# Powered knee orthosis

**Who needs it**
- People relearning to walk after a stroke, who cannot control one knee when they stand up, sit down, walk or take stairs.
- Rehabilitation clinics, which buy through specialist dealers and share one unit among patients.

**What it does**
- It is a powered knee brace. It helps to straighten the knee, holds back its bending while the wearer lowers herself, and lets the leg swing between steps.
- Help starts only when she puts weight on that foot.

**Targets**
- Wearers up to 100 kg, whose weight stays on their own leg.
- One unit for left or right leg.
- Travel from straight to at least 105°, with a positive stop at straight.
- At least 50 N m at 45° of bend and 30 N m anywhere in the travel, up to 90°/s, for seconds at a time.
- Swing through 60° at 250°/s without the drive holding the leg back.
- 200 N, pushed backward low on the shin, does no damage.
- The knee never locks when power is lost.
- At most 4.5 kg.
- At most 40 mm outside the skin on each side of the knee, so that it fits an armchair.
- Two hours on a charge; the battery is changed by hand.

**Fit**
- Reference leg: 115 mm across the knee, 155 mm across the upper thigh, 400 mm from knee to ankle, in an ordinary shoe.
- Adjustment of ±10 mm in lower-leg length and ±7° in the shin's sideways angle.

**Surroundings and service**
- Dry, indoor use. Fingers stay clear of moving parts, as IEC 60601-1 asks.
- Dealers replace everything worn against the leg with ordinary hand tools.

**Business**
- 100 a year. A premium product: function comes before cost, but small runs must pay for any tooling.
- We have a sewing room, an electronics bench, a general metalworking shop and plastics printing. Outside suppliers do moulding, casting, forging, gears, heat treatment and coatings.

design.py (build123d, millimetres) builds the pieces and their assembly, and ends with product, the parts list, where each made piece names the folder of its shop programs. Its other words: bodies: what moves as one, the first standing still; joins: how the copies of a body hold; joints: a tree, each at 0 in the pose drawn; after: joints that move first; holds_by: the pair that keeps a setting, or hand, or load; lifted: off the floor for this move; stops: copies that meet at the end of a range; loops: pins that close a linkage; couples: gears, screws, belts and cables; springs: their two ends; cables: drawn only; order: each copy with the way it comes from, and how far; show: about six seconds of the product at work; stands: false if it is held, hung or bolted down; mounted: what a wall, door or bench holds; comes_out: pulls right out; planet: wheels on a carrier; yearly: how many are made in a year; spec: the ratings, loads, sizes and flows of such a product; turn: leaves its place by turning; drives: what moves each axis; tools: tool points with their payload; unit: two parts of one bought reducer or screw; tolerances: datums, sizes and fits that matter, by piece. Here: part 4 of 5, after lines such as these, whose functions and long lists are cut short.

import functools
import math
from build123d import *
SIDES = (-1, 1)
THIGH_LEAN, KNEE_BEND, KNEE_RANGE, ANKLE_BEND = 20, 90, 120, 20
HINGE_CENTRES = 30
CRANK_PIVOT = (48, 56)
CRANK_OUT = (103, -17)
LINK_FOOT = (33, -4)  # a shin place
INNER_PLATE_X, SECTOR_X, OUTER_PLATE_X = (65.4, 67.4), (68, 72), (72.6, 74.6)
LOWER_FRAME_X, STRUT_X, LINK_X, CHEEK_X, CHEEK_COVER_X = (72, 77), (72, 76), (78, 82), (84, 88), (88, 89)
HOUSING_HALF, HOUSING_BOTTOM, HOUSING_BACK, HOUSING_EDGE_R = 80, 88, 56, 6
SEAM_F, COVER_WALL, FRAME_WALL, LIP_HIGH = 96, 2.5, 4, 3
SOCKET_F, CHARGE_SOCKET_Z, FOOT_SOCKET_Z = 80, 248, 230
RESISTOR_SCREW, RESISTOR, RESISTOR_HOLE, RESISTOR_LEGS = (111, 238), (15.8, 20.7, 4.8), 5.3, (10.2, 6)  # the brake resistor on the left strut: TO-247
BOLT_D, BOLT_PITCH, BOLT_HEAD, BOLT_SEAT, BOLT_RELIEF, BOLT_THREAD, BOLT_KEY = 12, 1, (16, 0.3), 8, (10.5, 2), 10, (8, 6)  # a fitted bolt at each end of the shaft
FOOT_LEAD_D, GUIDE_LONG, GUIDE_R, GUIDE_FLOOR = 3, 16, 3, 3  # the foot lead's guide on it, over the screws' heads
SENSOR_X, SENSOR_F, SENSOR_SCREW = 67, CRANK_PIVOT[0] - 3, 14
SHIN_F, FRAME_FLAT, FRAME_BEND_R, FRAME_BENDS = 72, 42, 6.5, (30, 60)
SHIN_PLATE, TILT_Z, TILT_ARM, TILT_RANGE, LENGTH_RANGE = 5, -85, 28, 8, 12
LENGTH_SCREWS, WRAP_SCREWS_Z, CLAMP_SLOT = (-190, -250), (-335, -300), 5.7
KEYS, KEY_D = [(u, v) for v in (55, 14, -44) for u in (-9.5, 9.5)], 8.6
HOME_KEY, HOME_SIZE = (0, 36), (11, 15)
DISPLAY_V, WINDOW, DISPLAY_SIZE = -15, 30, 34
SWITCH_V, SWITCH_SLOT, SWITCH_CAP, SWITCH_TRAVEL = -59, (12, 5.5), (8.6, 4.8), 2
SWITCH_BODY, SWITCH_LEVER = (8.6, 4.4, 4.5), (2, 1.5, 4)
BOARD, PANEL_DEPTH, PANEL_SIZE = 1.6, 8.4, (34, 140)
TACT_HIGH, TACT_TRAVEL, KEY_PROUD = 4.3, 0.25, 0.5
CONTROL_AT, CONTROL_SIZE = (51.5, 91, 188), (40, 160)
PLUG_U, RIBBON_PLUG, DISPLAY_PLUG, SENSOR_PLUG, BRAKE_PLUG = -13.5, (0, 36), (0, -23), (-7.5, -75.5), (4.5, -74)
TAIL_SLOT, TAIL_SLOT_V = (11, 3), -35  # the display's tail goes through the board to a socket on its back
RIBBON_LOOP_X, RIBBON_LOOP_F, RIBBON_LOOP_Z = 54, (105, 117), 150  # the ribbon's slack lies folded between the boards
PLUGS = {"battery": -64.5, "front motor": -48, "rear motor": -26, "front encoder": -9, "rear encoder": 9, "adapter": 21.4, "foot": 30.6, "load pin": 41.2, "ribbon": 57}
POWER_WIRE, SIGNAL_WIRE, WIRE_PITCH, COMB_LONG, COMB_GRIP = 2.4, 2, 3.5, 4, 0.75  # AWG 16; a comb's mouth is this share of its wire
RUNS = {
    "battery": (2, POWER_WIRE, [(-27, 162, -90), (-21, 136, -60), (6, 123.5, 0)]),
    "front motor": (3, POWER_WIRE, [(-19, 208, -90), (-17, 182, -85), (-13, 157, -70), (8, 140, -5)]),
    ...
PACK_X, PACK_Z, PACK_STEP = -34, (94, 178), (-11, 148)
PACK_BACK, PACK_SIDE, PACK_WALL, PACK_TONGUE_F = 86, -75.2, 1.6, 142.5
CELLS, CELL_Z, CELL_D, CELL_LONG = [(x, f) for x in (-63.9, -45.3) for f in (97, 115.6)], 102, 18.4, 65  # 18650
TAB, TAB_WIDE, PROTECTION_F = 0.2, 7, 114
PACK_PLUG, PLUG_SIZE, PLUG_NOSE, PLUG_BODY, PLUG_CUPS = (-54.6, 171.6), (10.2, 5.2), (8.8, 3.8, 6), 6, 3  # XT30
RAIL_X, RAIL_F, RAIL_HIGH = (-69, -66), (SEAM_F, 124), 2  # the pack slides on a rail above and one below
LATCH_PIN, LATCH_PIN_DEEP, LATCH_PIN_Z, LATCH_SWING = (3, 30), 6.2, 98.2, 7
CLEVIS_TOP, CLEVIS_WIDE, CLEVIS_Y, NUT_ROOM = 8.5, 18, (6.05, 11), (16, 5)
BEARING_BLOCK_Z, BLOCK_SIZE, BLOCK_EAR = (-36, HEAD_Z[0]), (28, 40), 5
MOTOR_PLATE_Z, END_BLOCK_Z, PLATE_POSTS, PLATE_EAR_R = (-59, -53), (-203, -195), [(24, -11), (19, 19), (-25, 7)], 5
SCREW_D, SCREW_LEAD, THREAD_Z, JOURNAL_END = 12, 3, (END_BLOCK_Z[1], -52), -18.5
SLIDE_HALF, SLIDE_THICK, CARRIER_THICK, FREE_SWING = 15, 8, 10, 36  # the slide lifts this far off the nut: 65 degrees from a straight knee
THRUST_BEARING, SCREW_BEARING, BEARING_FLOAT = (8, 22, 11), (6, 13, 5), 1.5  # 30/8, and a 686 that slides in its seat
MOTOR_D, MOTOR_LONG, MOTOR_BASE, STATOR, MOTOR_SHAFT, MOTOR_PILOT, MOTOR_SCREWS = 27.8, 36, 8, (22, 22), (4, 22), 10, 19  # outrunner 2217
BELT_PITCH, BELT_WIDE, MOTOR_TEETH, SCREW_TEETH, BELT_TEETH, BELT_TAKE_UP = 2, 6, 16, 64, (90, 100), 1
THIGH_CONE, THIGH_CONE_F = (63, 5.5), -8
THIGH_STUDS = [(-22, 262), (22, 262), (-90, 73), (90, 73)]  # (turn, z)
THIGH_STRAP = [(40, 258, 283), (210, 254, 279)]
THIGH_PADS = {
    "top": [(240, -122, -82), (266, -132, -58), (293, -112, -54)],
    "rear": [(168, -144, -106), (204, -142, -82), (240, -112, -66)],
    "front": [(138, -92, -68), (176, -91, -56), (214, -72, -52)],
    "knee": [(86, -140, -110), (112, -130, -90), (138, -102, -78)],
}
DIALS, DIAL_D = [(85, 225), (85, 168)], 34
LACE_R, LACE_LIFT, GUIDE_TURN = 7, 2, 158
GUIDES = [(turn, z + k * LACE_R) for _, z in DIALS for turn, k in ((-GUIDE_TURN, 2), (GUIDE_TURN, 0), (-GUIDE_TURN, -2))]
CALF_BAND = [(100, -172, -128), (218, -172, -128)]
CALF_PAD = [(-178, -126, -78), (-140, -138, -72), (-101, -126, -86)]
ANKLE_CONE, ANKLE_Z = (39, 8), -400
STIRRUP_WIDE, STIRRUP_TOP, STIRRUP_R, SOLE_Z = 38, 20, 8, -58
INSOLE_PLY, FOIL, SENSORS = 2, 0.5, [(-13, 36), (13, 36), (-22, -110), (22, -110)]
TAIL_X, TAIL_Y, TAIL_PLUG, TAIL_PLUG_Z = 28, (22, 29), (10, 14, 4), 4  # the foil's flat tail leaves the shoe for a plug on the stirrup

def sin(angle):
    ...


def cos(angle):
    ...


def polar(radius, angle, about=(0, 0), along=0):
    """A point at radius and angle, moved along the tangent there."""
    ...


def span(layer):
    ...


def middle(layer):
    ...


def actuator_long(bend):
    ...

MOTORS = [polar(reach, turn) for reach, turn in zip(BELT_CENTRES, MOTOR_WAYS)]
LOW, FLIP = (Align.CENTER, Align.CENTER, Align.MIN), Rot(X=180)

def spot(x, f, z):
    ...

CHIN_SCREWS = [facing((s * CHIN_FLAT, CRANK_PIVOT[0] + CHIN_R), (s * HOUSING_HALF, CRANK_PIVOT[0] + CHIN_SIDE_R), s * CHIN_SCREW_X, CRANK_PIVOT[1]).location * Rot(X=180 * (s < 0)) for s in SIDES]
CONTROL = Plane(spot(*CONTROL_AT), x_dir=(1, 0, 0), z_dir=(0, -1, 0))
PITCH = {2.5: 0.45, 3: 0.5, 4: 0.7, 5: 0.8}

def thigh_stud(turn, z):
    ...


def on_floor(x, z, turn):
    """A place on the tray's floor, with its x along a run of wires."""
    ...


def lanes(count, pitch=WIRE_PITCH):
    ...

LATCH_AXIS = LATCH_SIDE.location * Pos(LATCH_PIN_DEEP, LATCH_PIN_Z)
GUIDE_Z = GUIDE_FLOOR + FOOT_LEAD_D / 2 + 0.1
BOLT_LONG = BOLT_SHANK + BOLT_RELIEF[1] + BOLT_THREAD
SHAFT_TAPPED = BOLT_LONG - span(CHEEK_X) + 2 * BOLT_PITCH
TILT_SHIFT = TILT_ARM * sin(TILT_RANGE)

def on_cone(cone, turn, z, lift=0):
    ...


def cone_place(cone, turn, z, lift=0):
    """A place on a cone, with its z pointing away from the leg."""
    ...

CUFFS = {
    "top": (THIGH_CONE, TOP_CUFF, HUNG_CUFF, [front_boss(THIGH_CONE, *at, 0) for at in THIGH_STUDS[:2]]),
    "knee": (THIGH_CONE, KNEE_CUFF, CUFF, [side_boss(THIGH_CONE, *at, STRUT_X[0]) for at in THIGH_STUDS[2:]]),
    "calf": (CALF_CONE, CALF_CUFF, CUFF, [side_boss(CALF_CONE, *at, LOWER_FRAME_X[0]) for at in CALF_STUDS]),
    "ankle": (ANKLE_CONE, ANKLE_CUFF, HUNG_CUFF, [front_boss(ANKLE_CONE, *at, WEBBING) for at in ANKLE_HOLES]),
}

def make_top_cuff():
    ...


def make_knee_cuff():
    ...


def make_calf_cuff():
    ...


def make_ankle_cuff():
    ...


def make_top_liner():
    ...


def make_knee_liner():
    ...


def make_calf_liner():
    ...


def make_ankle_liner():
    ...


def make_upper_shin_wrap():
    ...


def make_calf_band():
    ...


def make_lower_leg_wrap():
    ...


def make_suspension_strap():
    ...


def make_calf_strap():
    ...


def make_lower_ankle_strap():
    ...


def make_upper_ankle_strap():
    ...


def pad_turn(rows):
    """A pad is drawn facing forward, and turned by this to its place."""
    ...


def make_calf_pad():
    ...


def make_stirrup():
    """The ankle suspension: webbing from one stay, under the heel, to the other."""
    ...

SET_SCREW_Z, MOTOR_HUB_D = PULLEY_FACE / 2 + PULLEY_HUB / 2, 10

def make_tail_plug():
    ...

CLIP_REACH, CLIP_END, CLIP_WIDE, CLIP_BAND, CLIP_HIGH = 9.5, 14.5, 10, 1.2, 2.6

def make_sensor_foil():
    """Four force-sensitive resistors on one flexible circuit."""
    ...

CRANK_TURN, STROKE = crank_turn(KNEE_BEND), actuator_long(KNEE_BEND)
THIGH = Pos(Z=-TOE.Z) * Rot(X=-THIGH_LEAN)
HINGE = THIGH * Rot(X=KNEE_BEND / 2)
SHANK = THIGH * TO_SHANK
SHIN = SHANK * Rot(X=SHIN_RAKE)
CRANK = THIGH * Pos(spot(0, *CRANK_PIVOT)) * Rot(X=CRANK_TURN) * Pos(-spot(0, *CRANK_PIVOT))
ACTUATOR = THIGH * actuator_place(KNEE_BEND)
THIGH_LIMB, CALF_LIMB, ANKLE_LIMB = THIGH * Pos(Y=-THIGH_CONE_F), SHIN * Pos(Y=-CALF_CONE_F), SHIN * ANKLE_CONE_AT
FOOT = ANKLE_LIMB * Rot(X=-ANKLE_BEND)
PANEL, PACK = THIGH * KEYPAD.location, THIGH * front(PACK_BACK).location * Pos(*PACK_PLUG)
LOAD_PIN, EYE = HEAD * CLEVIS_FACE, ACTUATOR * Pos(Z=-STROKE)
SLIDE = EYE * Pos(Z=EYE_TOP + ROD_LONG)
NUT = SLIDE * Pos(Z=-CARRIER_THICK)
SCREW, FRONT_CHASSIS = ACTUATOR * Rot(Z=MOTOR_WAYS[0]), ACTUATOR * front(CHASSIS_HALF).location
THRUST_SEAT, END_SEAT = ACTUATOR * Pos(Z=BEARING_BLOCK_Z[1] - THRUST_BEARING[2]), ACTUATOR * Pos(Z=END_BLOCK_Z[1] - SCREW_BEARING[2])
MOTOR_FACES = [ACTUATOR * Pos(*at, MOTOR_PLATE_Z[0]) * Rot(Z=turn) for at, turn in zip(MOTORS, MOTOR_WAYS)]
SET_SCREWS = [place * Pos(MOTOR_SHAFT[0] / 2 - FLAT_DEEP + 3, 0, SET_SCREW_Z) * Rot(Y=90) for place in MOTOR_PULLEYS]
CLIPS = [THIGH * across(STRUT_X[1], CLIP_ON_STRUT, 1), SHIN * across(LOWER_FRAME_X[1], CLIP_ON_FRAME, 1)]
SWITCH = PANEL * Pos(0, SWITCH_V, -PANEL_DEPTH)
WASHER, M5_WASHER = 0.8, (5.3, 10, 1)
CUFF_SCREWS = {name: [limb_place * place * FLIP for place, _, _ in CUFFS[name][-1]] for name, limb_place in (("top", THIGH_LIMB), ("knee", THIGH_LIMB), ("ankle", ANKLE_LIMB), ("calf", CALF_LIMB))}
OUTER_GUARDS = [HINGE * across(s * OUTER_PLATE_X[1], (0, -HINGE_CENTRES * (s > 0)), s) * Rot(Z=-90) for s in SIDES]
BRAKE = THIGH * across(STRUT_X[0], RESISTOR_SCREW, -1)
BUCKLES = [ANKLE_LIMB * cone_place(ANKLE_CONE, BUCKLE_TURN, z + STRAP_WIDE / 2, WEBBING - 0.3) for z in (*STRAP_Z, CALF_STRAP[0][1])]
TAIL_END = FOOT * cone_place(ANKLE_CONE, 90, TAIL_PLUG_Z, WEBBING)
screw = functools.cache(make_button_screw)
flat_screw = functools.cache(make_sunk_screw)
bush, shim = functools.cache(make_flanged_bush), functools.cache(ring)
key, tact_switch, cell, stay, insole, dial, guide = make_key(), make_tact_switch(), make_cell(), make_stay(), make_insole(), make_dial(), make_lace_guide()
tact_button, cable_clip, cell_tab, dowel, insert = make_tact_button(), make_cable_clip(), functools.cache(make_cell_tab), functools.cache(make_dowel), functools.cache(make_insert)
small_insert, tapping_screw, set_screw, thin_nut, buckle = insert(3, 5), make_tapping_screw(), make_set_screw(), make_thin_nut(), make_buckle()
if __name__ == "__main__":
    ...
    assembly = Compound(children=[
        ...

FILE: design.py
        *[THIGH_LIMB * cone_place(THIGH_CONE, *at) * dial for at in DIALS],  # Lacing dial
        *[THIGH_LIMB * cone_place(THIGH_CONE, *at) * Rot(Z=180 * (at[0] > 0)) * guide for at in GUIDES],  # Lace guide
        *[THIGH * thigh_stud(*at) * FLIP * insert(5, 6) for at in THIGH_STUDS[:2]],  # Wrap insert
        THIGH_LIMB * make_top_cuff(),  # Top cuff-1
        THIGH_LIMB * make_knee_cuff(),  # Knee cuff-1
        CALF_LIMB * make_calf_cuff(),  # Calf cuff-1
        ANKLE_LIMB * make_ankle_cuff(),  # Ankle cuff-1
        *[place * flat_screw(5, 14) for place in CUFF_SCREWS["top"] + CUFF_SCREWS["ankle"]],  # Wrap screw
        *[place * flat_screw(5, 10) for place in CUFF_SCREWS["knee"]],  # Knee screw
        *[place * flat_screw(5, 14) for place in CUFF_SCREWS["calf"]],  # Calf screw
        THIGH_LIMB * make_top_liner(),  # Top liner-1
        THIGH_LIMB * make_knee_liner(),  # Knee liner-1
        CALF_LIMB * make_calf_liner(),  # Calf liner-1
        ANKLE_LIMB * make_ankle_liner(),  # Ankle liner-1
        CALF_LIMB * make_upper_shin_wrap(),  # Upper shin wrap-1
        CALF_LIMB * Rot(Z=pad_turn(CALF_PAD)) * make_calf_pad(),  # Calf pad-1
        CALF_LIMB * make_calf_band(),  # Calf band-1
        ANKLE_LIMB * make_lower_leg_wrap(),  # Lower leg wrap-1
        *[ANKLE_LIMB * Rot(Z=s * 90) * stay for s in SIDES],  # Stay
        ANKLE_LIMB * make_suspension_strap(),  # Suspension strap-1
        ANKLE_LIMB * make_calf_strap(),  # Calf strap-1
        ANKLE_LIMB * make_lower_ankle_strap(),  # Lower ankle strap-1
        ANKLE_LIMB * make_upper_ankle_strap(),  # Upper ankle strap-1
        *[place * buckle for place in BUCKLES],  # Strap buckle
        FOOT * make_stirrup(),  # Stirrup-1
        *[FOOT * Pos(Z=SOLE_Z + z) * insole for z in (0, INSOLE_PLY + FOIL)],  # Insole
        FOOT * Pos(Z=SOLE_Z + INSOLE_PLY) * make_sensor_foil(),  # Foot sensor-1
        TAIL_END * make_tail_plug(),  # Tail plug-1
        *[place * Pos(-CLIP_REACH) * cable_clip for place in CLIPS],  # Cable clip
        *[place * Pos(Z=CLIP_HIGH) * shim(4.3, 9, WASHER) for place in CLIPS],  # Clip washer
        *[place * Pos(Z=CLIP_HIGH + WASHER) * screw(4, 8) for place in CLIPS],  # Clip screw
    ])


# ---------------------------------------------------------------- product


def of(name, *numbers):
    """Copies by their numbers; a range stands for all in it."""
    return [f"{name}-{k}" for n in numbers or (1,) for k in (n if isinstance(n, range) else (n,))]


def every(name, count):
    return of(name, range(1, count + 1))


def point(place, *at):
    return [round(v, 4) for v in (place * Pos(*at)).position] if at else [round(v, 4) for v in place.position]


def way(place, *along):
    return [round(v, 6) for v in (place * Pos(*along)).position - place.position]


def made(name, material, finish, **more):
    return {name: {"folder": name.lower().replace(" ", "_"), "material": material, "finish": finish, **more}}


def thread(male, d, pitch, start, end):
    return {"male": male, "d": d, "pitch": pitch, "from": list(start), "to": list(end)}


def hinge(name, on, moves, place, axis=(1, 0, 0), **more):
    return {"name": name, "type": "hinge", "on": on, "moves": moves, "at": point(place), "axis": way(place, *axis), **more}


def put(copies, place, *along, travel=40):
    return {"put": copies, "from": way(place, *along), "travel": travel}


def group(name, *steps):
    return {"group": name, "steps": list(steps)}


def first(*copies):
    return {"put": list(copies)}


CARBON, GLOSS, CLOTH, BLUE, SKY = "#1b1918 paint", "#0e0e10 paint", "#151517 plastic", "#1479c0 plastic", "#3d9be0 paint"
ALLOY, STAINLESS, BLACK = "aluminium 7075-T6", "stainless steel 304", "black plastic"
MOTOR = {"bought": "brushless outrunner motor 2217, 28 x 36, 1100 KV, 75 milliohm, with Hall encoder, 14.4 V, 15800 rpm, 125 mNm at 14.5 A, 24 A most", "material": "steel", "finish": "steel"}
BALL_SCREW = {"bought": "ball screw and nut 12 x 3, 3.3 kN dynamic, 8.9 kN static, ends machined", "material": "steel", "finish": "steel"}
PIVOT_BEARING = {"bought": "spherical plain bearing 8 x 19 x 12, ISO 12240-1 series K, lined", "material": "steel", "finish": "steel"}
THRUST = {"bought": "double-row angular contact ball bearing 30/8, 8 x 22 x 11", "material": "steel", "finish": "steel"}
KEY_SWITCH = {"bought": "key switch 6 x 6 surface mount, 3.5 N", "material": "plastic"}
POWER_SWITCH = {"bought": "slide switch SPDT, 8.6 x 4.4, 2 mm travel, lever 4"}
POLYMER = {"material": "plastic", "finish": "dark grey plastic"}
SHIM = {"material": "steel", "finish": "steel"}
X, UP, OUT = (1, 0, 0), (0, 0, 1), (0, -1, 0)
DOWN, BACK = (0, 0, -1), (0, 1, 0)


def rings(name, k=1):
    return [f"{name} inner ring-{k}", f"{name} outer ring-{k}"]


def from_sides(name, count=1, inside=False, travel=20):
    """The right copies, then the left ones, each along x."""
    return [put(of(name, range(k * count + 1, (k + 1) * count + 1)), THIGH, -s if inside else s, 0, 0, travel=travel) for k, s in enumerate(SIDES)]


def radially(name, limb_place, turn, travel=30):
    return put([name], limb_place, sin(turn), -cos(turn), 0, travel=travel)


def lead(d, colour, *stations):
    """A cable through (body, point) stations, leaving each in the way from the one before to the one after."""
    spots = [Vector(at) for _, at in stations]
    ways = [((here - before).normalized() if here != before else Vector()) + ((after - here).normalized() if after != here else Vector()) for before, here, after in zip(spots[:1] + spots, spots, spots[1:] + spots[-1:])]
    return {"d": d, "finish": f"{colour} rubber", "through": [[body, at, [round(v, 4) for v in along.normalized()]] for (body, at), along in zip(stations, ways)]}


def inside(*places, body="thigh", frame=THIGH):
    return [(body, point(frame * Pos(spot(*at)))) for at in places]


def on_actuator(*places, body="actuator"):
    return [(body, point(ACTUATOR, *at)) for at in places]


def to_plug(name, high=4.3, rise=7, pole=0):
    """The last stretch, down into a socket of the control board."""
    return [("thigh", point(THIGH * CONTROL.location, PLUG_U, PLUGS[name] + pole + v, BOARD + high + z)) for v, z in ((rise * 0.8, rise * 1.2), (0.5, rise / 2), (0, 0))]


def across_floor(name, k=0):
    """One wire of a run, through its combs and into its socket at the control board's edge."""
    count, d, combs = RUNS[name]
    lane, pole = lanes(count)[k], lanes(count, 5 if name == "battery" else WIRE_PITCH)[k]
    edge, high = -CONTROL_SIZE[0] / 2, BOARD + d + 0.2
    socket = [point(THIGH * CONTROL.location, edge + u, PLUGS[name] + pole, high - low) for u, low in ((-8.5 if count > 1 else -6, 0.6), (4 if count > 1 else 1, 0))]
    return [("thigh", at) for at in [point(THIGH * on_floor(*comb), x, lane, d / 2 + 0.2) for comb in combs for x in (-COMB_LONG / 2, COMB_LONG / 2)] + socket]


def from_motor(n, turn, z=0):
    """Straight out of a motor's base."""
    return on_actuator(*((*polar(MOTOR_D / 2 + out, turn, MOTORS[n]), MOTOR_PLATE_Z[0] - MOTOR_BASE / 2 + z) for out in (0, 3)))


def ribbon(k):
    """One strand of the flat ribbon: 200 long, so that the cover can be plugged in while it lies beside the tray.
    It is creased at its fold and stiff across its width, so it stays between the boards."""
    x, (back, fore), turn = RIBBON_LOOP_X + 3 * k, RIBBON_LOOP_F, RIBBON_LOOP_Z
    start = [("thigh", point(PANEL, RIBBON_PLUG[0] + 3 * k, RIBBON_PLUG[1] + v, -PANEL_DEPTH - BOARD - 4.3 - z)) for v, z in ((0, 0), (-2, 5))]
    loop = [(x, fore, 208), (x, fore, turn + span(RIBBON_LOOP_F) / 2), (x, middle(RIBBON_LOOP_F), turn), (x, back, turn + span(RIBBON_LOOP_F) / 2), (x, back, 222)]
    over = [("thigh", point(THIGH * CONTROL.location, PLUG_U + u, PLUGS["ribbon"] + 3 * k - v, BOARD + z)) for u, v, z in ((8 + k, 2, 14), (1.5, 0, 11), (0, 0, 4.3))]
    return start + inside(*loop) + over


def brake_wire(s):
    """From a leg of the resistor down the board's outer edge."""
    leg = [("thigh", point(BRAKE, s * RESISTOR_LEGS[0] / 2, RESISTOR_HOLE - RESISTOR[1] - RESISTOR_LEGS[1] - y, RESISTOR[2] / 2)) for y in (0, 4)]
    socket = [("thigh", point(THIGH * CONTROL.location, BRAKE_PLUG[0] + s * 2 + u, BRAKE_PLUG[1] + v, BOARD + z)) for u, v, z in ((3, 9, 21), (0, 1, 16), (0, 0, 11))]
    return leg + inside((67.5 + s, 108 + s, 190), (66.5 + s, 108 + s, 145)) + socket


def lace(z):
    """From a dial across the wrap's opening, round three guides and back."""
    near, far, swing = GUIDE_TURN, 360 - GUIDE_TURN, math.degrees(LACE_R / on_cone(THIGH_CONE, 90, z).X)
    run = lambda a, b, k: [(a + (b - a) * n / 4, k) for n in range(5)]
    bight = lambda turn, k, s: [(turn + s * swing * cos(t), k + sin(t)) for t in (45, 0, -45)]
    half = [(DIALS[0][0] + 10, 1), (DIALS[0][0] + 30, 2.4), *run(near - 20, far, 3), *bight(far, 2, 1), *run(far, near, 1)]
    path = half + bight(near, 0, -1) + [(turn, -k) for turn, k in half[::-1]]
    return lead(0.8, "light grey", *(("thigh", point(THIGH_LIMB * cone_place(THIGH_CONE, turn, z + k * LACE_R, LACE_LIFT + 0.2))) for turn, k in path))


def through_clip(body, place):
    return [(body, point(place, -CLIP_REACH, y, CLIP_BAND + FOOT_LEAD_D / 2)) for y in (-7, 7)]


PACK_TOP, PACK_MIDDLE = CELL_Z + CELL_LONG, [middle(pair) for pair in zip(CELLS[0], CELLS[3])]
in_pack = functools.partial(inside, body="battery")
PLUG_BACK, SOCKET_BACK = PACK_BACK - PLUG_BODY - PLUG_CUPS / 2, PACK_BACK + PLUG_NOSE[2] + PLUG_BODY + PLUG_CUPS
PHASES = ("yellow", "blue", "green")
CABLES = [
    *(lead(1.9, colour, *in_pack((x, f - 2, PACK_TOP + TAB), (x + s * 2, f + 1, PACK_TOP + 4), (x + s * 2, f + 6, PACK_TOP + 5), (x + s * 2, f + 8, PACK_TOP + 3))) for (x, f), s, colour in zip(CELLS[::2], SIDES, ("black", "red"))),
    *(lead(0.8, "white", *in_pack((x - s * 3.3, PACK_MIDDLE[1], CELL_Z), *((PACK_MIDDLE[0] + s * 1.5, PACK_MIDDLE[1], z) for z in (CELL_Z + 5, PACK_TOP - 5, PACK_TOP + 2)))) for (x, _), s in zip(CELLS[::2], SIDES)),
    lead(0.8, "white", *in_pack((PACK_MIDDLE[0], CELLS[1][1] - 2, PACK_TOP + TAB), (PACK_MIDDLE[0], CELLS[1][1], PACK_TOP + 1.1), (PACK_MIDDLE[0], CELLS[1][1] + 2, PACK_TOP + 2))),
    *(lead(1.9, colour, *in_pack((PACK_PLUG[0] + s * 2.5, PROTECTION_F - 9.5, PACK_TOP + 3), (PACK_PLUG[0] + s * 2.5, SOCKET_BACK + 2, PACK_PLUG[1]), (PACK_PLUG[0] + s * 2.5, SOCKET_BACK, PACK_PLUG[1]))) for s, colour in zip(SIDES, ("black", "red"))),
    *(lead(POWER_WIRE, colour, *inside((PACK_PLUG[0] - s * 2.5, PLUG_BACK, PACK_PLUG[1]), (PACK_PLUG[0] - s * 2.5, PLUG_BACK + 0.4, 176), (-47 - s, 81.5, 184 + s * 1.7), (-35, 85.5, 184 + s * 1.7), (-28 + s * 1.6, 87, 176.5 + s)), *across_floor("battery", k))
      for k, (s, colour) in enumerate(zip(SIDES, ("red", "black")))),
    *(lead(POWER_WIRE, colour, *from_motor(0, 50 - 11 * (k - 1), -0.5), *inside((-26 + 2.5 * (k - 1), 96.5 + 1.7 * (k - 1), 231), (-20.5 + lanes(3)[k], 90.5, 220)), *across_floor("front motor", k)) for k, colour in enumerate(PHASES)),
    *(lead(POWER_WIRE, colour, *from_motor(1, -2, 2.5 * (k - 1)), *across_floor("rear motor", k)) for k, colour in enumerate(PHASES)),
    lead(SIGNAL_WIRE, "grey", *from_motor(0, 45, 2.2), *inside((-27, 100, 238), (-14, 95, 235.5), (-1, 92.5, 228)), *across_floor("front encoder")),
    lead(SIGNAL_WIRE, "grey", *from_motor(1, -22, 1.5), *inside((-20, 92, 238.5), (-5, 91, 238.5)), *across_floor("rear encoder")),
    *(lead(1.8, "white", *brake_wire(s)) for s in SIDES),
    lead(2, "black", *on_actuator((5, -CLEVIS_Y[1] - 2.8, 0), (14, -15, -6)), *inside((24, 133, 282), (39, 129, 272), (41, 118, 264), (36, 112, 250)), *to_plug("load pin")),
    lead(2, "black", *inside((SENSOR_X - BOARD, 50, 66), (60, 55, 80), (53, 64, 97), (52, 76, 100), (52, 92, 101), (49, 103, 104)), *(("thigh", point(THIGH * CONTROL.location, *SENSOR_PLUG, BOARD + z)) for z in (9, 4.3))),
    lead(2, "red", *inside((HOUSING_HALF - 13, SOCKET_F, CHARGE_SOCKET_Z), (58, 82, 247), (42, 86, 238), (29, 91, 223), (31, 101, 219)), *to_plug("adapter", 6)),
    lead(2, "grey", *inside((HOUSING_HALF - 13, SOCKET_F, FOOT_SOCKET_Z), (58, 82, 230), (42, 86, 231), (29, 91, 230), (31, 100, 229)), *to_plug("foot")),
    *(lead(1.2, colour, *ribbon(k)) for k, colour in ((-1, "red"), (0, "light grey"), (1, "black"))),
    # The display's tail, 35 long, stands up through the board's slot and is then folded into its socket.
    lead(0.3, "orange", *(("thigh", point(PANEL, 0, v, -z)) for v, z in ((DISPLAY_V - DISPLAY_SIZE / 2 + 0.5, COVER_WALL + 1.6), (TAIL_SLOT_V + 0.7, 6), (TAIL_SLOT_V, PANEL_DEPTH + BOARD), (TAIL_SLOT_V - 2.5, 16.5), (TAIL_SLOT_V, 20),
                                                                       (TAIL_SLOT_V + 2.5, 16.5), (DISPLAY_PLUG[1] - 8, PANEL_DEPTH + BOARD + 1.6), (DISPLAY_PLUG[1] - 3, PANEL_DEPTH + BOARD + 1)))),
    lead(FOOT_LEAD_D, "black", *inside((HOUSING_HALF + 8, SOCKET_F, FOOT_SOCKET_Z - 18), (86, 74, 194), (82.5, 52, 162), (79, 18, 112)), *through_clip("thigh", CLIPS[0]),
         # From clip to clip it runs over both hinge pins, through the jaws of the outer guard, and stays 10 clear of the link.
         *(("left hinge", point(OUTER_GUARDS[1], HINGE_CENTRES / 2 - k * GUIDE_LONG / 3, 0, GUIDE_Z)) for k in (-2, -1, 1, 2)), *through_clip("shank", CLIPS[1]),
         *inside((79.5, 0, -85), (76, 0, -115), (78, -8, -150), (71.5, 2, -185), body="shank", frame=SHIN),
         *(("lower leg", point(ANKLE_LIMB * cone_place(ANKLE_CONE, turn, z, 3.5))) for turn, z in ((88, 175), (70, 145), (88, 115), (88, 70), (88, 30))), ("lower leg", point(TAIL_END, 0, TAIL_PLUG[1] / 2, TAIL_PLUG[2] / 2))),
    lead(FOIL, "grey", *(("lower leg", point(FOOT, *at)) for at in ((TAIL_X, middle(TAIL_Y), SOLE_Z + INSOLE_PLY + FOIL / 2), (TAIL_X + 5, middle(TAIL_Y), SOLE_Z + 6), (36.5, 20, SOLE_Z + 24), (39.5, 5, -14))), ("lower leg", point(TAIL_END, 0, -TAIL_PLUG[1] / 2, 1))),
    *(lace(z) for _, z in DIALS),
]
ENGAGED = {"free swing": 0}  # the slide bears on the nut's carrier
KEY_CAPS, ROTORS, BELTS = every("Key", 6) + of("Home key"), ("front", "rear"), of("Short belt") + of("Belt")
ACTUATOR_STEPS = [
    group("end block", first("End block-1"), put(every("Rod bush", 2), ACTUATOR, *UP)),
    group("carrier", first("Nut carrier-1"), put(every("Carrier bush", 2), ACTUATOR, *UP)),
    *(group(f"rod {k}", first(f"Rod eye-{k}"), put(of("Eye bush", k), ACTUATOR, *X), put(of("Eye stud", k), ACTUATOR, *UP), put(of("Rod", k), ACTUATOR, *UP)) for k in (1, 2)),
    group("bearing block", first("Bearing block-1"), put(rings("Thrust bearing"), ACTUATOR, *UP)),
    group("motor plate", first("Motor plate-1"), put(every("Plate spacer", 3), ACTUATOR, *UP), put(every("Plate screw", 3), ACTUATOR, *DOWN),
          *(put(of("Motor", k) + of("Motor shaft", k), ACTUATOR, *DOWN) for k in (1, 2)), put(every("Motor screw", 4), ACTUATOR, *UP),
          *(step for k in (1, 2) for step in (put(of("Motor pulley", k), ACTUATOR, *UP), put(of("Set screw", k), SET_SCREWS[k - 1], *UP, travel=6)))),
    group("beam", first("Clevis beam-1"), put(rings("Pivot bearing"), THIGH, *OUT)),
    group(
        "actuator",
        first("Ball screw-1", "Ball nut-1"),
        put(["@carrier"], ACTUATOR, *UP, travel=130),
        put(every("Nut screw", 4), ACTUATOR, *DOWN),
        put(rings("Screw bearing"), ACTUATOR, *DOWN),
        put(["@end block"], ACTUATOR, *DOWN),
        *(put([f"@rod {k}"], ACTUATOR, *DOWN, travel=100) for k in (1, 2)),
        put(of("Slide"), ACTUATOR, *UP, travel=120),
        put(every("Rod screw", 2), ACTUATOR, *UP),
        put(["@motor plate"], ACTUATOR, *UP, travel=110),
        put(of("Front chassis plate"), ACTUATOR, *OUT),
        put(every("Chassis dowel", 4), ACTUATOR, *OUT),
        put(every("Front chassis screw", 4), ACTUATOR, *OUT),
        put(of("Drive key"), SCREW, *X, travel=10),
        put(of("Screw pulley"), ACTUATOR, *UP),
        # With its motor slid in, each belt is hooked over the small pulley and slid down the large one; it is tensioned once the bearing block is on.
        *({"put": [belt], "in_place": "wound"} for belt in BELTS[::-1]),
        put(["@bearing block"], ACTUATOR, *UP),
        put(of("Plate screw", 4, 5, 6), ACTUATOR, *UP),
        put(of("Lock nut"), ACTUATOR, *UP),
        put(of("Head block"), ACTUATOR, *UP),
        put(every("Head screw", 4), ACTUATOR, *UP),
        put(["@beam"], ACTUATOR, *UP, travel=70),
        put(of("Load pin"), ACTUATOR, *OUT),
        put(of("Flag screw"), ACTUATOR, *OUT),
    ),
]
HOUSING_STEPS = [
    group("interface", first("Interface board-1"), *(put(of("Key switch", k) + of("Key switch button", k), PANEL, *UP) for k in range(1, 8)), put(of("Power switch") + of("Power switch lever"), PANEL, *UP)),
    group("cover", first("Cover-1"), put(every("Housing insert", 4), THIGH, *BACK), *(put(of("Housing insert", k), THIGH * place, *UP, travel=10) for k, place in enumerate(CHIN_SCREWS, 5)), put(of("Overlay"), PANEL, *UP), put(of("Window"), PANEL, *DOWN, travel=60), put(of("Display"), PANEL, *DOWN, travel=60),
          put(KEY_CAPS, PANEL, *DOWN, travel=60), put(["@interface"], PANEL, *DOWN, travel=60), put(every("Interface board screw", 6), PANEL, *DOWN, travel=60), put(of("Switch cap"), PANEL, *UP)),
    group("chin", first("Chin-1"), put(of("Housing insert", 7, 8), THIGH, *BACK)),
    group("lid", first("Battery lid-1"), put(of("Battery socket"), THIGH, *OUT)),
    group("cells", first("Cell-2"), put(of("Cell link", 3), THIGH, *UP), put(of("Cell", 4), THIGH, *DOWN), put(of("Cell link", 1, 2), THIGH, *DOWN), put(of("Cell", 1), THIGH, *UP), put(of("Cell", 3), THIGH, *UP), put(every("Cell tab", 2), THIGH, *UP)),
    group("battery", first("Battery case-1"), put(of("Protection board"), THIGH, *BACK, travel=60), put(["@cells"], THIGH, *BACK, travel=50), put(["@lid"], THIGH, *BACK),
          put(of("Latch spring"), THIGH, *DOWN), put(of("Battery latch"), THIGH, *DOWN, travel=50), put(of("Latch pin"), THIGH * LATCH_AXIS, *DOWN)),
]
LINKAGE_STEPS = [
    *(group(f"{name} sector {k}", first(f"{name} sector-{k}"), put(of("Hinge bush", 2 * k - (name == "Upper")), THIGH, -1, 0, 0)) for name in ("Upper", "Lower") for k in (1, 2)),
    group("lower frame", first("Lower frame-1"), *(put([f"@Lower sector {k}"], THIGH, -s, 0, 0) for k, s in zip((1, 2), SIDES)), *from_sides("Lower sector screw"), *from_sides("Lower sector dowel", 2)),
    *(group(f"{name} cheek", first(f"{name} cheek-1"), put(of("Crank pin", k + 1), THIGH, -s, 0, 0), put(of("Flange screw", range(3 * k + 1, 3 * k + 4)), THIGH, s, 0, 0), *[put(of("Sensor magnet"), THIGH, -s, 0, 0)] * k)
      for k, (name, s) in enumerate(zip(("Right", "Left"), SIDES))),
    *(group(f"guard {k}", first(f"Hinge guard-{k}"), put(of("Hinge pad", k), THIGH, -s, 0, 0)) for k, s in zip((1, 2), SIDES)),
    *(group(f"link {k}", first(f"Link-{k}"), put(of("Link bush", 2 * k - 1), THIGH, s, 0, 0), put(of("Link bush", 2 * k), THIGH, -s, 0, 0), put(of("Link pin", 2 * k - 1), THIGH, -s, 0, 0)) for k, s in zip((1, 2), SIDES)),
    group("bridge", first("Knee bridge-1"), *from_sides("Bridge insert", 3)),
]
TEXTILE_STEPS = [
    group("foot pad", first("Stirrup-1"), *(put([name], FOOT, *UP, travel=100) for name in ("Insole-1", "Foot sensor-1", "Insole-2")), put(of("Tail plug"), TAIL_END, *UP)),
    group("lower leg", first("Lower leg wrap-1"), *(put(of("Stay", k), ANKLE_LIMB, -s, 0, 0, travel=20) for k, s in zip((1, 2), SIDES)),
          *(put(of(name), ANKLE_LIMB, *DOWN, travel=200) for name in ("Suspension strap", "Calf strap", "Upper ankle strap", "Lower ankle strap")),
          *(put(of("Strap buckle", k), place, *UP) for k, place in enumerate(BUCKLES, 1)), put(["@foot pad"], ANKLE_LIMB, *DOWN), put(of("Ankle cuff"), SHIN, *BACK, travel=20), put(of("Rear shin plate"), SHIN, *OUT),
          put(of("Wrap screw", 3, 4), SHIN, *BACK, travel=20), put(of("Ankle liner"), SHIN, *BACK, travel=20)),
    # The open cloth is wound round each U cuff, with its holes over the bosses.
    group("thigh wrap", first("Knee cuff-1"), {"put": of("Thigh wrap"), "in_place": "wound"}, put(of("Top cuff"), THIGH, *BACK, travel=30)),
    group("calf wrap", first("Calf cuff-1"), {"put": of("Upper shin wrap"), "in_place": "wound"}),
]
MAIN_STEPS = [
    first("Thigh frame-1"),
    *from_sides("Strut insert"),
    *(put(of("Wrap insert", k + 1), CUFF_SCREWS["top"][k], *UP, travel=15) for k in range(2)),
    put(of("Right strut") + of("Left strut"), THIGH, *OUT, travel=130),
    *from_sides("Strut screw"),
    *from_sides("Tray screw", 2),
    *from_sides("Crank bush"),
    put(of("Battery plug"), THIGH, *OUT),
    put(of("Charging socket") + of("Foot sensor socket"), THIGH, *X),
    {"put": every("Socket nut", 2), "path": [way(THIGH, -9, 0, 0), way(THIGH, 0, -40, 0)]},
    put(of("Control board"), THIGH, *OUT),
    put(every("Control board screw", 6), THIGH, *OUT),
    *(put(of(name), THIGH, -1, 0, 0, travel=15) for name in ("Brake resistor", "Resistor screw")),
    put(every("Sensor spacer", 2), THIGH, -1, 0, 0, travel=15),
    put(of("Angle sensor"), THIGH, -1, 0, 0, travel=15),
    put(every("Sensor screw", 2), THIGH, -1, 0, 0, travel=15),
    put(["@actuator"], THIGH, *OUT, travel=80),
    *from_sides("Beam screw"),
    *from_sides("Beam dowel"),
    put(of("Cross shaft"), THIGH, *X, travel=130),
    *from_sides("Grip ring", travel=60),

    # The leads are plugged in and pressed into their combs; the ribbon is plugged in while the cover lies beside the tray.
    put(["@cover"], THIGH, *OUT, travel=80),
    put(["@chin"], THIGH, *OUT, travel=80),
    put(every("Housing screw", 4) + every("Nose screw", 2), THIGH, *BACK),
    *(put(of("Chin screw", k), THIGH * place, *UP) for k, place in enumerate(CHIN_SCREWS, 1)),
    *(put([f"@Upper sector {k}"], THIGH, -s, 0, 0, travel=20) for k, s in zip((1, 2), SIDES)),
    *from_sides("Upper sector screw", 2),
    *from_sides("Upper sector dowel", 2),
    put(["@lower frame"], HINGE, *DOWN),
    # The hinge shims are picked to suit the sheet, for 0.1 to 0.2 of play.
    *(step for k, s in enumerate(SIDES) for step in (
        put(of("Hinge shim", 4 * k + 1, 4 * k + 3), THIGH, -s, 0, 0, travel=20),
        put(of("Hinge plate", 2 * k + 1), THIGH, -s, 0, 0, travel=20),
        put(of("Hinge pin", 2 * k + 1, 2 * k + 2), THIGH, -s, 0, 0, travel=20),
        put(of("Hinge shim", 4 * k + 2, 4 * k + 4), THIGH, s, 0, 0),
        put(of("Hinge plate", 2 * k + 2), THIGH, s, 0, 0),
        put(of("Hinge screw", 2 * k + 1, 2 * k + 2), THIGH, s, 0, 0),
        put(of("Outer guard", k + 1), THIGH, s, 0, 0),
        put([f"@link {k + 1}"], THIGH, s, 0, 0),
        put(of("Link pin", 2 * k + 2), THIGH, s, 0, 0),
        *(put(of(name, k + 1), THIGH, -s, 0, 0, travel=20) for name in ("Link washer", "Link screw")),
        put(of("Link shim", k + 1), THIGH, s, 0, 0),
        put([f"@guard {k + 1}"], THIGH, -s, 0, 0, travel=20),
    )),
    *(put(every(name, 2), THIGH, *X) for name in ("Cable clip", "Clip washer", "Clip screw")),
    put(["@Right cheek"], THIGH, -1, 0, 0),
    put(["@bridge"], CRANK, *OUT, travel=60),
    put(["@Left cheek"], THIGH, *X),
    *from_sides("Shaft bolt", travel=40),
    *from_sides("Bridge screw", 3),
    *from_sides("Cheek cover"),
    *from_sides("Cheek screw", 2),
    *from_sides("Cheek cover screw"),
    put(of("Front shin plate"), SHIN, *OUT),
    put(of("Nut plate"), SHIN, *BACK),
    put(every("Tilt screw", 2), SHIN, *OUT),
    put(["@thigh wrap"], THIGH, *BACK, travel=130),
    *(put(of(name, k), place, *UP, travel=20) for name, cuff in (("Wrap screw", "top"), ("Knee screw", "knee")) for k, place in enumerate(CUFF_SCREWS[cuff], 1)),
    put(of("Knee liner"), THIGH, *UP, travel=270),
    put(of("Top liner"), THIGH, *BACK, travel=30),
    put(["@calf wrap"], SHIN, *DOWN, travel=260),
    *from_sides("Calf screw", inside=True),
    put(of("Calf liner"), SHIN, *DOWN, travel=260),
    radially("Calf pad-1", CALF_LIMB, pad_turn(CALF_PAD)),
    radially("Calf band-1", CALF_LIMB, middle((CALF_BAND[0][0], CALF_BAND[-1][0]))),
    put(["@lower leg"], SHIN, *DOWN, travel=140),
    *(put(every(name, 2), SHIN, *OUT) for name in ("Length washer", "Length screw")),
    radially("Thigh strap-1", THIGH_LIMB, middle((THIGH_STRAP[0][0], THIGH_STRAP[-1][0]))),
    *(radially(f"{name.title()} pad-1", THIGH_LIMB, pad_turn(rows)) for name, rows in THIGH_PADS.items()),
    *(radially(f"{name}-{k + 1}", THIGH_LIMB, at[0]) for name, places in (("Lacing dial", DIALS), ("Lace guide", GUIDES)) for k, at in enumerate(places)),
    # The barb's ramp lifts the latch over the catch.
    put(["@battery"], THIGH, *OUT, travel=80),
    put(of("Foot sensor plug"), THIGH, *X),
]

product = {
    "name": "Powered knee orthosis",
    "yearly": 100,
    "pieces": {
        **made("Thigh frame", "PA12", CARBON),
        **made("Right strut", ALLOY, CARBON),
        **made("Left strut", ALLOY, CARBON),
        **made("Clevis beam", ALLOY, "aluminium"),
        **made("Cover", "PA12", CARBON),
        **made("Chin", "PA12", CARBON),
        **made("Knee bridge", "PA12", CARBON),
        **made("Battery case", "PA12", CARBON),
        **made("Battery lid", "PA12", CARBON),
        **made("Battery latch", "PA12", SKY),
        **made("Latch spring", STAINLESS, "stainless steel"),
        **made("Key", "resin", "white plastic"),
        **made("Home key", "resin", "white plastic"),
        **made("Switch cap", "resin", "light grey plastic"),
        **made("Overlay", "PET", BLACK),
        **made("Window", "acrylic", "#14262c plastic"),
        **made("Control board", "FR4", "green plastic"),
        **made("Interface board", "FR4", "green plastic"),
        **made("Head block", ALLOY, "aluminium"),
        **made("Motor plate", ALLOY, "aluminium"),
        **made("Bearing block", ALLOY, "aluminium"),
        **made("End block", ALLOY, "aluminium"),
        **made("Front chassis plate", ALLOY, "aluminium"),
        **made("Nut carrier", ALLOY, "aluminium"),
        **made("Slide", ALLOY, "aluminium"),
        **made("Rod", ALLOY, "aluminium"),
        **made("Rod eye", ALLOY, "aluminium"),
        **made("Plate spacer", ALLOY, "aluminium"),
        **made("Cross shaft", ALLOY, "aluminium", threads=[thread(False, BOLT_D, BOLT_PITCH, (0, 0, s * (CHEEK_X[0] - BOLT_SEAT)), (0, 0, s * (CHEEK_X[0] - SHAFT_TAPPED))) for s in SIDES]),
        **made("Shaft bolt", "alloy steel 42CrMo4", "blackened steel", threads=[thread(True, BOLT_D, BOLT_PITCH, (0, 0, BOLT_THREAD - BOLT_LONG), (0, 0, -BOLT_LONG))]),
        **made("Right cheek", ALLOY, GLOSS),
        **made("Left cheek", ALLOY, GLOSS),
        **made("Cheek cover", "aluminium 5052-H32", GLOSS),
        **made("Crank pin", ALLOY, "aluminium"),
        **made("Link", ALLOY, GLOSS),
        **made("Link pin", "alloy steel 42CrMo4", "blackened steel"),
        **made("Upper sector", "case-hardening steel 16MnCr5", "blackened steel"),
        **made("Lower sector", "case-hardening steel 16MnCr5", "blackened steel"),
        **made("Hinge plate", STAINLESS, "blackened steel"),
        **made("Hinge pin", "alloy steel 42CrMo4", "blackened steel"),
        **made("Hinge guard", "PA12", BLACK),
        **made("Outer guard", "PA12", BLACK),
        **made("Hinge pad", "foam", CLOTH),
        **made("Lower frame", "aluminium 5052-H32", CARBON),
        **made("Front shin plate", ALLOY, CARBON),
        **made("Rear shin plate", ALLOY, CARBON),
        **made("Nut plate", ALLOY, CARBON),
        **made("Thigh wrap", "fabric", CLOTH),
        **made("Top cuff", "PA12", BLACK),
        **made("Knee cuff", "PA12", BLACK),
        **made("Calf cuff", "PA12", BLACK),
        **made("Ankle cuff", "PA12", BLACK),
        **made("Top liner", "foam", CLOTH),
        **made("Knee liner", "foam", CLOTH),
        **made("Calf liner", "foam", CLOTH),
        **made("Ankle liner", "foam", CLOTH),
        **made("Thigh strap", "fabric", CLOTH),
        **made("Top pad", "foam", BLUE),
        **made("Rear pad", "foam", BLUE),
        **made("Front pad", "foam", BLUE),
        **made("Knee pad", "foam", BLUE),
        **made("Upper shin wrap", "fabric", BLUE),
        **made("Calf band", "fabric", CLOTH),
        **made("Calf pad", "foam", BLUE),
        **made("Lower leg wrap", "fabric", BLUE),
        **made("Stay", "ABS", BLACK),
        **made("Suspension strap", "fabric", CLOTH),
        **made("Calf strap", "fabric", CLOTH),
        **made("Lower ankle strap", "fabric", CLOTH),
        **made("Upper ankle strap", "fabric", CLOTH),
        **made("Stirrup", "fabric", CLOTH),
        **made("Insole", "leather", CLOTH),
        "Motor": {**MOTOR, "grams": 46, "threads": [thread(False, 2.5, 0.45, (0, s * MOTOR_SCREWS / 2, 0), (0, s * MOTOR_SCREWS / 2, -4.5)) for s in SIDES]},
        "Motor shaft": {**MOTOR, "grams": 32},
        "Ball screw": {**BALL_SCREW, "threads": [thread(True, THRUST_BEARING[0], 1, (0, 0, JOURNAL_END), (0, 0, BEARING_BLOCK_Z[1] - 1))]},
        "Ball nut": BALL_SCREW,
        "Motor pulley": {"bought": f"timing pulley GT2 {MOTOR_TEETH} teeth, 6 wide, bore 4", "material": "aluminium", "finish": "aluminium", "grams": 3,
                         "threads": [thread(False, 3, 0.5, (MOTOR_HUB_D / 2, 0, SET_SCREW_Z), (MOTOR_SHAFT[0] / 2, 0, SET_SCREW_Z))]},
        "Screw pulley": {"bought": f"timing pulley GT2 {SCREW_TEETH} teeth, 15 wide, dished, no flanges, bore 8 with keyway", "material": "aluminium", "finish": "aluminium"},
        "Drive key": {"bought": "parallel key DIN6885 A 2 x 2 x 10, steel C45", **SHIM},
        **{name: {"bought": f"timing belt GT2 {teeth * BELT_PITCH} long, 6 wide", "material": "rubber", "finish": "black rubber"} for name, teeth in zip(("Short belt", "Belt"), BELT_TEETH)},
        "Thrust bearing inner ring": THRUST,
        "Thrust bearing outer ring": THRUST,
        "Pivot bearing inner ring": PIVOT_BEARING,
        "Pivot bearing outer ring": PIVOT_BEARING,
        **dict.fromkeys(("Crank bush", "Link bush"), {"bought": "flanged plain bush 12 x 14 x 5, flange 20, plastic", **POLYMER}),
        "Rod bush": {"bought": "plain bush 10 x 12 x 8, plastic", **POLYMER},
        "Carrier bush": {"bought": "plain bush 8 x 10 x 8, plastic", **POLYMER},
        "Eye bush": {"bought": "plain bush 20 x 23 x 15, plastic", **POLYMER},
        "Grip ring": {"bought": "grip ring, a circlip for a plain 20 mm shaft, spring steel", "material": "spring steel", "finish": "blackened steel"},
        "Hinge bush": {"bought": "plain bush 8 x 10 x 4, plastic", **POLYMER},
        "Hinge shim": {"bought": "shim ring 8 x 14 x 0.5, steel, DIN 988", **SHIM},
        "Link shim": {"bought": "shim ring 8 x 14 x 1, steel, DIN 988", **SHIM},
        "Hinge screw": {"bought": "flanged button head screw M5 x 6, ISO 7380-2", "material": "steel", "finish": "blackened steel", "threads": [thread(True, 5, PITCH[5], (0, 0, 0), (0, 0, -6))]},
        "Brake resistor": {"bought": "thick-film power resistor 2.2 ohm, 150 W on a heat sink, TO-247, insulated back", "material": "ceramic", "finish": BLACK, "grams": 4},
        "Sensor spacer": {"bought": "round spacer M2.5 x 5, bore 2.7, outside 5, nylon", "material": "plastic", "finish": BLACK},
        "Cable clip": {"bought": "nylon P-clip 3 mm, 10 wide, M4, black", "material": "PA6", "finish": BLACK, "grams": 0.5},
        "Load pin": {"bought": "strain-gauge load pin 8 mm, 5 kN, with anti-rotation flag and lead", "material": "stainless steel", "finish": "stainless steel"},
        "Angle sensor": {"bought": "magnetic angle sensor board 12 bit 3.3 V", "material": "FR4", "finish": "green plastic", "grams": 3},
        "Display": {"bought": "OLED display 1.5 inch 128 x 128, 3.3 V, with flex tail", "material": "glass", "finish": "#10202a plastic", "grams": 5},
        "Key switch": {**KEY_SWITCH, "finish": BLACK, "grams": 0.25},
        "Key switch button": {**KEY_SWITCH, "finish": "grey plastic", "grams": 0.025},
        "Power switch": {**POWER_SWITCH, "material": "steel", "finish": "zinc steel", "grams": 0.37},
        "Power switch lever": {**POWER_SWITCH, "material": "plastic", "finish": BLACK, "grams": 0.04},
        "Cell": {"bought": "lithium-ion cell 18650, 3.6 V, 2.2 Ah, 15 A", "material": "steel", "finish": "green plastic", "grams": 45},
        "Cell link": {"bought": "nickel strip 7 x 0.2, 25 long", "material": "steel", "finish": "nickel"},
        "Cell tab": {"bought": "nickel solder tab 7 x 0.2, 8 long", "material": "steel", "finish": "nickel"},
        "Protection board": {"bought": "lithium-ion protection board 4S 15 A with fuse, balancer and thermistor", "material": "FR4", "finish": "green plastic", "grams": 5},
        "Battery plug": {"bought": "XT30 plug 15 A, male, shrouded", "material": "plastic", "finish": "yellow plastic", "grams": 1},
        "Battery socket": {"bought": "XT30 socket 15 A, female", "material": "plastic", "finish": "yellow plastic", "grams": 1},
        "Charging socket": {"bought": "JACK 5.5x2.1"},
        "Foot sensor socket": {"bought": "M8 panel socket, 5 poles", "material": "brass", "finish": "nickel", "grams": 4, "threads": [thread(True, 8, 1, (0, 0, 0), (0, 0, -8))]},
        "Foot sensor plug": {"bought": "M8 snap-in angled plug, 5 poles", "material": "plastic", "finish": BLACK, "grams": 4},
        "Foot sensor": {"bought": "insole sensor foil with four force-sensitive resistors and a flat tail", "material": "PET", "finish": "grey plastic", "grams": 3},
        "Tail plug": {"bought": "flat-tail connector, 5 poles, moulded on its lead", "material": "plastic", "finish": BLACK, "grams": 1},
        "Lacing dial": {"bought": "lacing dial 34 mm with ratchet and lace", "material": "plastic", "finish": BLACK, "grams": 12},
        "Strap buckle": {"bought": "ladder buckle for 25 mm webbing, acetal", "material": "plastic", "finish": BLACK, "grams": 1},
        "Lace guide": {"bought": "lace guide 24 mm", "material": "plastic", "finish": BLACK, "grams": 1},
        **{name: {"bought": size} for size, names in {
            "ISO7380 M2.5x10": ["Motor screw", "Sensor screw"],
            "ISO7380 M3x6": ["Flag screw"],
            "ISO7380 M3x8": ["Housing screw", "Chin screw", "Front chassis screw", "Resistor screw"],
            "ISO7380 M3x20": ["Nose screw"],
            "ISO7380 M4x8": ["Clip screw"],
            "ISO7380 M4x12": ["Nut screw", "Plate screw"],
            "ISO7380 M4x16": ["Head screw"],
            "ISO7380 M5x5": ["Cheek cover screw"],
            "ISO7380 M5x8": ["Cheek screw"],
            "ISO7380 M5x14": ["Length screw", "Link screw"],
            "ISO7380 M5x16": ["Rod screw"],
            "ISO10642 M3x10": ["Bridge screw"],
            "ISO10642 M4x8": ["Upper sector screw", "Tray screw", "Flange screw"],
            "ISO10642 M4x10": ["Strut screw", "Lower sector screw"],
            "ISO10642 M4x12": ["Beam screw"],
            "ISO10642 M5x10": ["Knee screw"],
            "ISO10642 M5x14": ["Wrap screw", "Calf screw"],
            "ISO10642 M5x18": ["Tilt screw"],
            "ISO4026 M3x3": ["Set screw"],
            "ROD M5x18": ["Eye stud"],
            "TAPPING 2.2x6.5": ["Control board screw", "Interface board screw"],
            "ISO4035 M8x1": ["Lock nut", "Socket nut"],
            "ISO7089 M4": ["Clip washer"],
            "ISO7089 M5": ["Length washer", "Link washer"],
            "ISO2338 3x8": ["Chassis dowel"],
            "ISO2338 3x30": ["Latch pin"],
            "ISO2338 4x8": ["Upper sector dowel", "Lower sector dowel"],
            "ISO2338 5x12": ["Beam dowel"],
            "BEARING 686": ["Screw bearing inner ring", "Screw bearing outer ring"],
            "INSERT M3x5": ["Housing insert", "Bridge insert"],
            "INSERT M4x6": ["Strut insert"],
            "INSERT M5x6": ["Wrap insert"],
            "MAGNET 6x2": ["Sensor magnet"],  # magnetised across its diameter
        }.items() for name in names},
    },
    "bodies": {
        "thigh": of("Thigh frame"),
        **{f"{name} hinge": of("Hinge plate", 2 * k + 1, 2 * k + 2) + of("Hinge pin", 2 * k + 1, 2 * k + 2) + of("Hinge screw", 2 * k + 1, 2 * k + 2) + of("Hinge shim", range(4 * k + 1, 4 * k + 5)) + of("Hinge guard", k + 1) + of("Hinge pad", k + 1) + of("Outer guard", k + 1) for k, name in enumerate(("right", "left"))},
        "shank": of("Lower frame") + every("Lower sector", 2) + every("Lower sector screw", 2) + every("Lower sector dowel", 4) + of("Hinge bush", 2, 4) + of("Link pin", 2, 4) + every("Link screw", 2) + every("Link washer", 2) + of("Upper shin wrap") + of("Calf pad") + of("Calf band") + every("Calf screw", 2) + of("Calf cuff") + of("Calf liner") + of("Cable clip", 2) + of("Clip washer", 2) + of("Clip screw", 2),
        "shin plate": of("Front shin plate") + of("Nut plate") + every("Tilt screw", 2),
        "lower leg": of("Rear shin plate") + every("Length screw", 2) + every("Length washer", 2) + of("Lower leg wrap") + every("Stay", 2) + of("Suspension strap") + of("Calf strap") + of("Lower ankle strap") + of("Upper ankle strap") + of("Stirrup") + every("Insole", 2) + of("Foot sensor") + of("Wrap screw", 3, 4) + of("Ankle cuff") + of("Ankle liner") + of("Tail plug") + every("Strap buckle", 3),
        "crank": of("Right cheek") + of("Left cheek") + of("Knee bridge") + of("Cross shaft") + every("Shaft bolt", 2) + every("Bridge insert", 6) + every("Bridge screw", 6) + every("Cheek cover", 2) + every("Cheek screw", 4) + every("Cheek cover screw", 2) + every("Crank pin", 2) + every("Flange screw", 6) + every("Grip ring", 2) + of("Link pin", 1, 3) + every("Link shim", 2) + of("Sensor magnet"),
        "right link": of("Link", 1) + of("Link bush", 1, 2),
        "left link": of("Link", 2) + of("Link bush", 3, 4),
        "actuator": of("Head block") + every("Head screw", 4) + of("Load pin") + of("Flag screw") + of("Pivot bearing inner ring") + of("Bearing block") + of("Motor plate") + every("Plate spacer", 3) + every("Plate screw", 6) + every("Chassis dowel", 4) + of("End block") + of("Front chassis plate") + every("Front chassis screw", 4) + every("Rod bush", 2) + of("Thrust bearing outer ring") + of("Screw bearing outer ring") + every("Motor", 2) + every("Motor screw", 4) + BELTS,
        "nut": of("Ball nut") + of("Nut carrier") + every("Nut screw", 4) + every("Carrier bush", 2),
        "slide": of("Slide") + every("Rod", 2) + every("Rod screw", 2) + every("Rod eye", 2) + every("Eye stud", 2) + every("Eye bush", 2),
        "screw": of("Ball screw") + of("Thrust bearing inner ring") + of("Lock nut") + of("Screw bearing inner ring") + of("Screw pulley") + of("Drive key"),
        **{f"{name} rotor": of("Motor shaft", k) + of("Motor pulley", k) + of("Set screw", k) for k, name in enumerate(ROTORS, 1)},
        "battery": of("Battery case") + of("Battery lid") + of("Battery socket") + of("Protection board") + every("Cell", 4) + every("Cell link", 3) + every("Cell tab", 2) + of("Latch pin") + of("Latch spring"),
        "battery latch": of("Battery latch"),
        "switch lever": of("Power switch lever") + of("Switch cap"),
        **{f"key {k}": [cap, f"Key switch button-{k}"] for k, cap in enumerate(KEY_CAPS, 1)},
    },
    # Screws in metal threads, set screws and the ball screw's lock nut go in with medium threadlocker; the four shin screws go in dry.
    "joins": [[copy, host, how] for how, pairs in {
        "press": [
            (of("Crank bush", 1), "Right strut-1"), (of("Crank bush", 2), "Left strut-1"), (every("Rod bush", 2), "End block-1"), (every("Carrier bush", 2), "Nut carrier-1"),
            (of("Eye bush", 1), "Rod eye-1"), (of("Eye bush", 2), "Rod eye-2"), (of("Link bush", 1, 2), "Link-1"), (of("Link bush", 3, 4), "Link-2"),
            (of("Upper sector dowel", 1, 2) + of("Beam dowel", 1), "Right strut-1"), (of("Upper sector dowel", 3, 4) + of("Beam dowel", 2), "Left strut-1"), (every("Lower sector dowel", 4), "Lower frame-1"),
            *((of("Hinge bush", 2 * k - 1), f"Upper sector-{k}") for k in (1, 2)), *((of("Hinge bush", 2 * k), f"Lower sector-{k}") for k in (1, 2)),
            (every("Chassis dowel", 4), "Front chassis plate-1"), (of("Screw bearing inner ring"), "Ball screw-1"), (every("Grip ring", 2), "Cross shaft-1"),  # the rings are sprung on
            # The knurled inserts are melted in with a hot tip
            (every("Housing insert", 6), "Cover-1"), (of("Housing insert", 7, 8), "Chin-1"), (every("Bridge insert", 6), "Knee bridge-1"), (every("Wrap insert", 2) + every("Strut insert", 2), "Thigh frame-1"),
            (of("Foot sensor plug"), "Foot sensor socket-1"),  # it snaps in, and pulls out by hand
        ],
        "glue": [
            (of("Pivot bearing outer ring"), "Clevis beam-1"), *((of("Outer guard", k), f"Hinge plate-{2 * k}") for k in (1, 2)),
            (of("Overlay") + of("Display"), "Cover-1"), (of("Window"), "Overlay-1"), (of("Switch cap"), "Power switch lever-1"), (of("Sensor magnet"), "Crank pin-2"), (of("Battery plug"), "Thigh frame-1"),
            (of("Battery lid") + of("Latch pin") + of("Protection board"), "Battery case-1"), (of("Battery socket"), "Battery lid-1"), (every("Insole", 2), "Foot sensor-1"), (of("Tail plug"), "Stirrup-1"),
            *((of("Hinge guard", k), f"Hinge plate-{2 * k - 1}") for k in (1, 2)), *((of("Hinge pad", k), f"Hinge guard-{k}") for k in (1, 2)),
            # Each cuff and its liner hold to the cloth and to each other by self-adhesive hook tape
            (of("Top cuff") + of("Knee cuff"), "Thigh wrap-1"), (of("Calf cuff"), "Upper shin wrap-1"), (of("Ankle cuff"), "Lower leg wrap-1"), *((of(f"{name.title()} liner"), f"{name.title()} cuff-1") for name in CUFFS),
            # Pads, dials and guides are stitched on by their rims, and the stays are stitched into pockets
            (of("Top pad") + of("Rear pad") + of("Front pad") + of("Knee pad") + every("Lacing dial", 2) + every("Lace guide", 6), "Thigh wrap-1"),
            (of("Calf pad"), "Upper shin wrap-1"), (every("Stay", 2), "Lower leg wrap-1"),
        ],
        "solder": [(every("Key switch", 7) + of("Power switch"), "Interface board-1")],
        "weld": [(of("Cell", 1, 2), "Cell link-1"), (of("Cell", 3, 4), "Cell link-2"), (of("Cell", 2, 4), "Cell link-3"), (of("Cell", 1), "Cell tab-1"), (of("Cell", 3), "Cell tab-2")],
        "sew": [  # Each strap is sewn at one end; the other closes the wrap, or sets a length, by hook and loop
            (of("Thigh strap"), "Thigh wrap-1"), (of("Calf band"), "Upper shin wrap-1"), (of("Insole", 1), "Stirrup-1"),
            *((of("Strap buckle", k), f"{name} strap-1") for k, name in enumerate(("Lower ankle", "Upper ankle", "Calf"), 1)),
            (of("Suspension strap") + of("Calf strap") + of("Lower ankle strap") + of("Upper ankle strap") + of("Stirrup"), "Lower leg wrap-1"),
        ],
    }.items() for copies, host in pairs for copy in copies],
    # The chassis plate is screwed to both blocks in a jig that holds them in line, and the dowel holes are reamed through; the three stay a marked set.
    "tolerances": {"together": [["Front chassis plate", "Motor plate"], ["Front chassis plate", "End block"]]},
    "joints": [
        hinge("knee", "thigh", "right hinge", THIGH, range=[-KNEE_BEND / 2, (KNEE_RANGE - KNEE_BEND) / 2], lifted=True, after=ENGAGED),
        hinge("knee lower centre", "right hinge", "shank", SHANK),
        hinge("left hinge", "thigh", "left hinge", THIGH),
        hinge("crank", "thigh", "crank", THIGH * Pos(spot(0, *CRANK_PIVOT))),
        *(hinge(f"{name} link", "crank", f"{name} link", CRANK * Pos(spot(s * middle(LINK_X), *CRANK_OUT))) for s, name in zip(SIDES, ("right", "left"))),
        hinge("rear pivot", "thigh", "actuator", ACTUATOR),
        {"name": "stroke", "type": "slide", "on": "actuator", "moves": "nut", "at": point(NUT), "axis": way(ACTUATOR, *DOWN), "range": [actuator_long(bend) - STROKE for bend in (0, KNEE_RANGE)], "after": ENGAGED},
        {"name": "free swing", "type": "slide", "on": "nut", "moves": "slide", "at": point(SLIDE), "axis": way(ACTUATOR, *UP), "range": [0, FREE_SWING], "after": {"stroke": 0}, "holds_by": "load"},
        hinge("screw", "actuator", "screw", THRUST_SEAT, UP),
        *(hinge(f"{name} rotor", "actuator", f"{name} rotor", place, UP) for name, place in zip(ROTORS, MOTOR_FACES)),
        {"name": "battery", "type": "slide", "on": "thigh", "moves": "battery", "at": point(THIGH * Pos(spot(middle(RAIL_X), middle(RAIL_F), PACK_Z[0]))), "axis": way(THIGH, *OUT), "range": [0, 50], "comes_out": True,
         "after": {"battery latch": LATCH_SWING}, "holds_by": "hand"},
        hinge("battery latch", "battery", "battery latch", THIGH * LATCH_AXIS, UP, range=[0, LATCH_SWING]),
        {"name": "shin angle", "type": "turn-slide", "on": "shank", "moves": "shin plate", "at": point(SHIN * Pos(spot(0, SHIN_F, TILT_Z))), "axis": list(X), "about": way(SHIN, *OUT), "range": {"slide": [-TILT_SHIFT, TILT_SHIFT], "turn": [-TILT_RANGE, TILT_RANGE]}, "holds_by": ["Front shin plate-1", "Lower frame-1"], "lifted": True},
        {"name": "shin length", "type": "slide", "on": "shin plate", "moves": "lower leg", "at": point(SHIN * Pos(spot(0, SHIN_F, LENGTH_SCREWS[0]))), "axis": way(SHIN, *DOWN), "range": [-LENGTH_RANGE, LENGTH_RANGE], "holds_by": ["Rear shin plate-1", "Front shin plate-1"], "lifted": True},
        *({"name": f"key {k}", "type": "slide", "on": "thigh", "moves": f"key {k}", "at": point(PANEL, *at, TACT_HIGH - PANEL_DEPTH), "axis": way(PANEL, *DOWN), "range": [0, TACT_TRAVEL]} for k, at in enumerate(KEYS + [HOME_KEY], 1)),
        {"name": "power switch", "type": "slide", "on": "thigh", "moves": "switch lever", "at": point(SWITCH, 0, 0, SWITCH_BODY[2] - 0.5), "axis": way(PANEL, *X), "range": [-SWITCH_TRAVEL, 0], "holds_by": ["Power switch lever-1", "Power switch-1"]},
    ],
    "stops": [
        {"joint": "knee", "at": -KNEE_BEND / 2, "between": ["Lower sector-1", "Upper sector-1"]},
        {"joint": "free swing", "at": 0, "between": ["Slide-1", "Nut carrier-1"]},
        {"joint": "free swing", "at": FREE_SWING, "between": ["Rod-1", "Nut carrier-1"]},
        *({"joint": "battery latch", "at": at, "between": ["Battery latch-1", "Battery case-1"]} for at in (0, LATCH_SWING)),
    ],
    "loops": [
        {"between": ["left hinge", "shank"], "at": point(SHANK, middle(SECTOR_X), 0, 0), "axis": list(X)},
        *({"between": [f"{name} link", "shank"], "at": point(SHIN * Pos(spot(s * middle(LINK_X), *LINK_FOOT))), "axis": list(X)} for s, name in zip(SIDES, ("right", "left"))),
        {"between": ["slide", "crank"], "at": point(EYE), "axis": list(X)},
    ],
    "couples": [
        {"follows": "knee lower centre", "drive": "knee", "ratio": 1, "between": ["Lower sector-1", "Upper sector-1"], "planet": True},
        {"follows": "screw", "drive": "stroke", "ratio": 360 / SCREW_LEAD, "between": ["Ball screw-1", "Ball nut-1"], "unit": True},
        *({"follows": f"{name} rotor", "drive": "screw", "between": [f"Motor pulley-{k}", "Screw pulley-1"], "belt": BELTS[k - 1]} for k, name in enumerate(ROTORS, 1)),
    ],
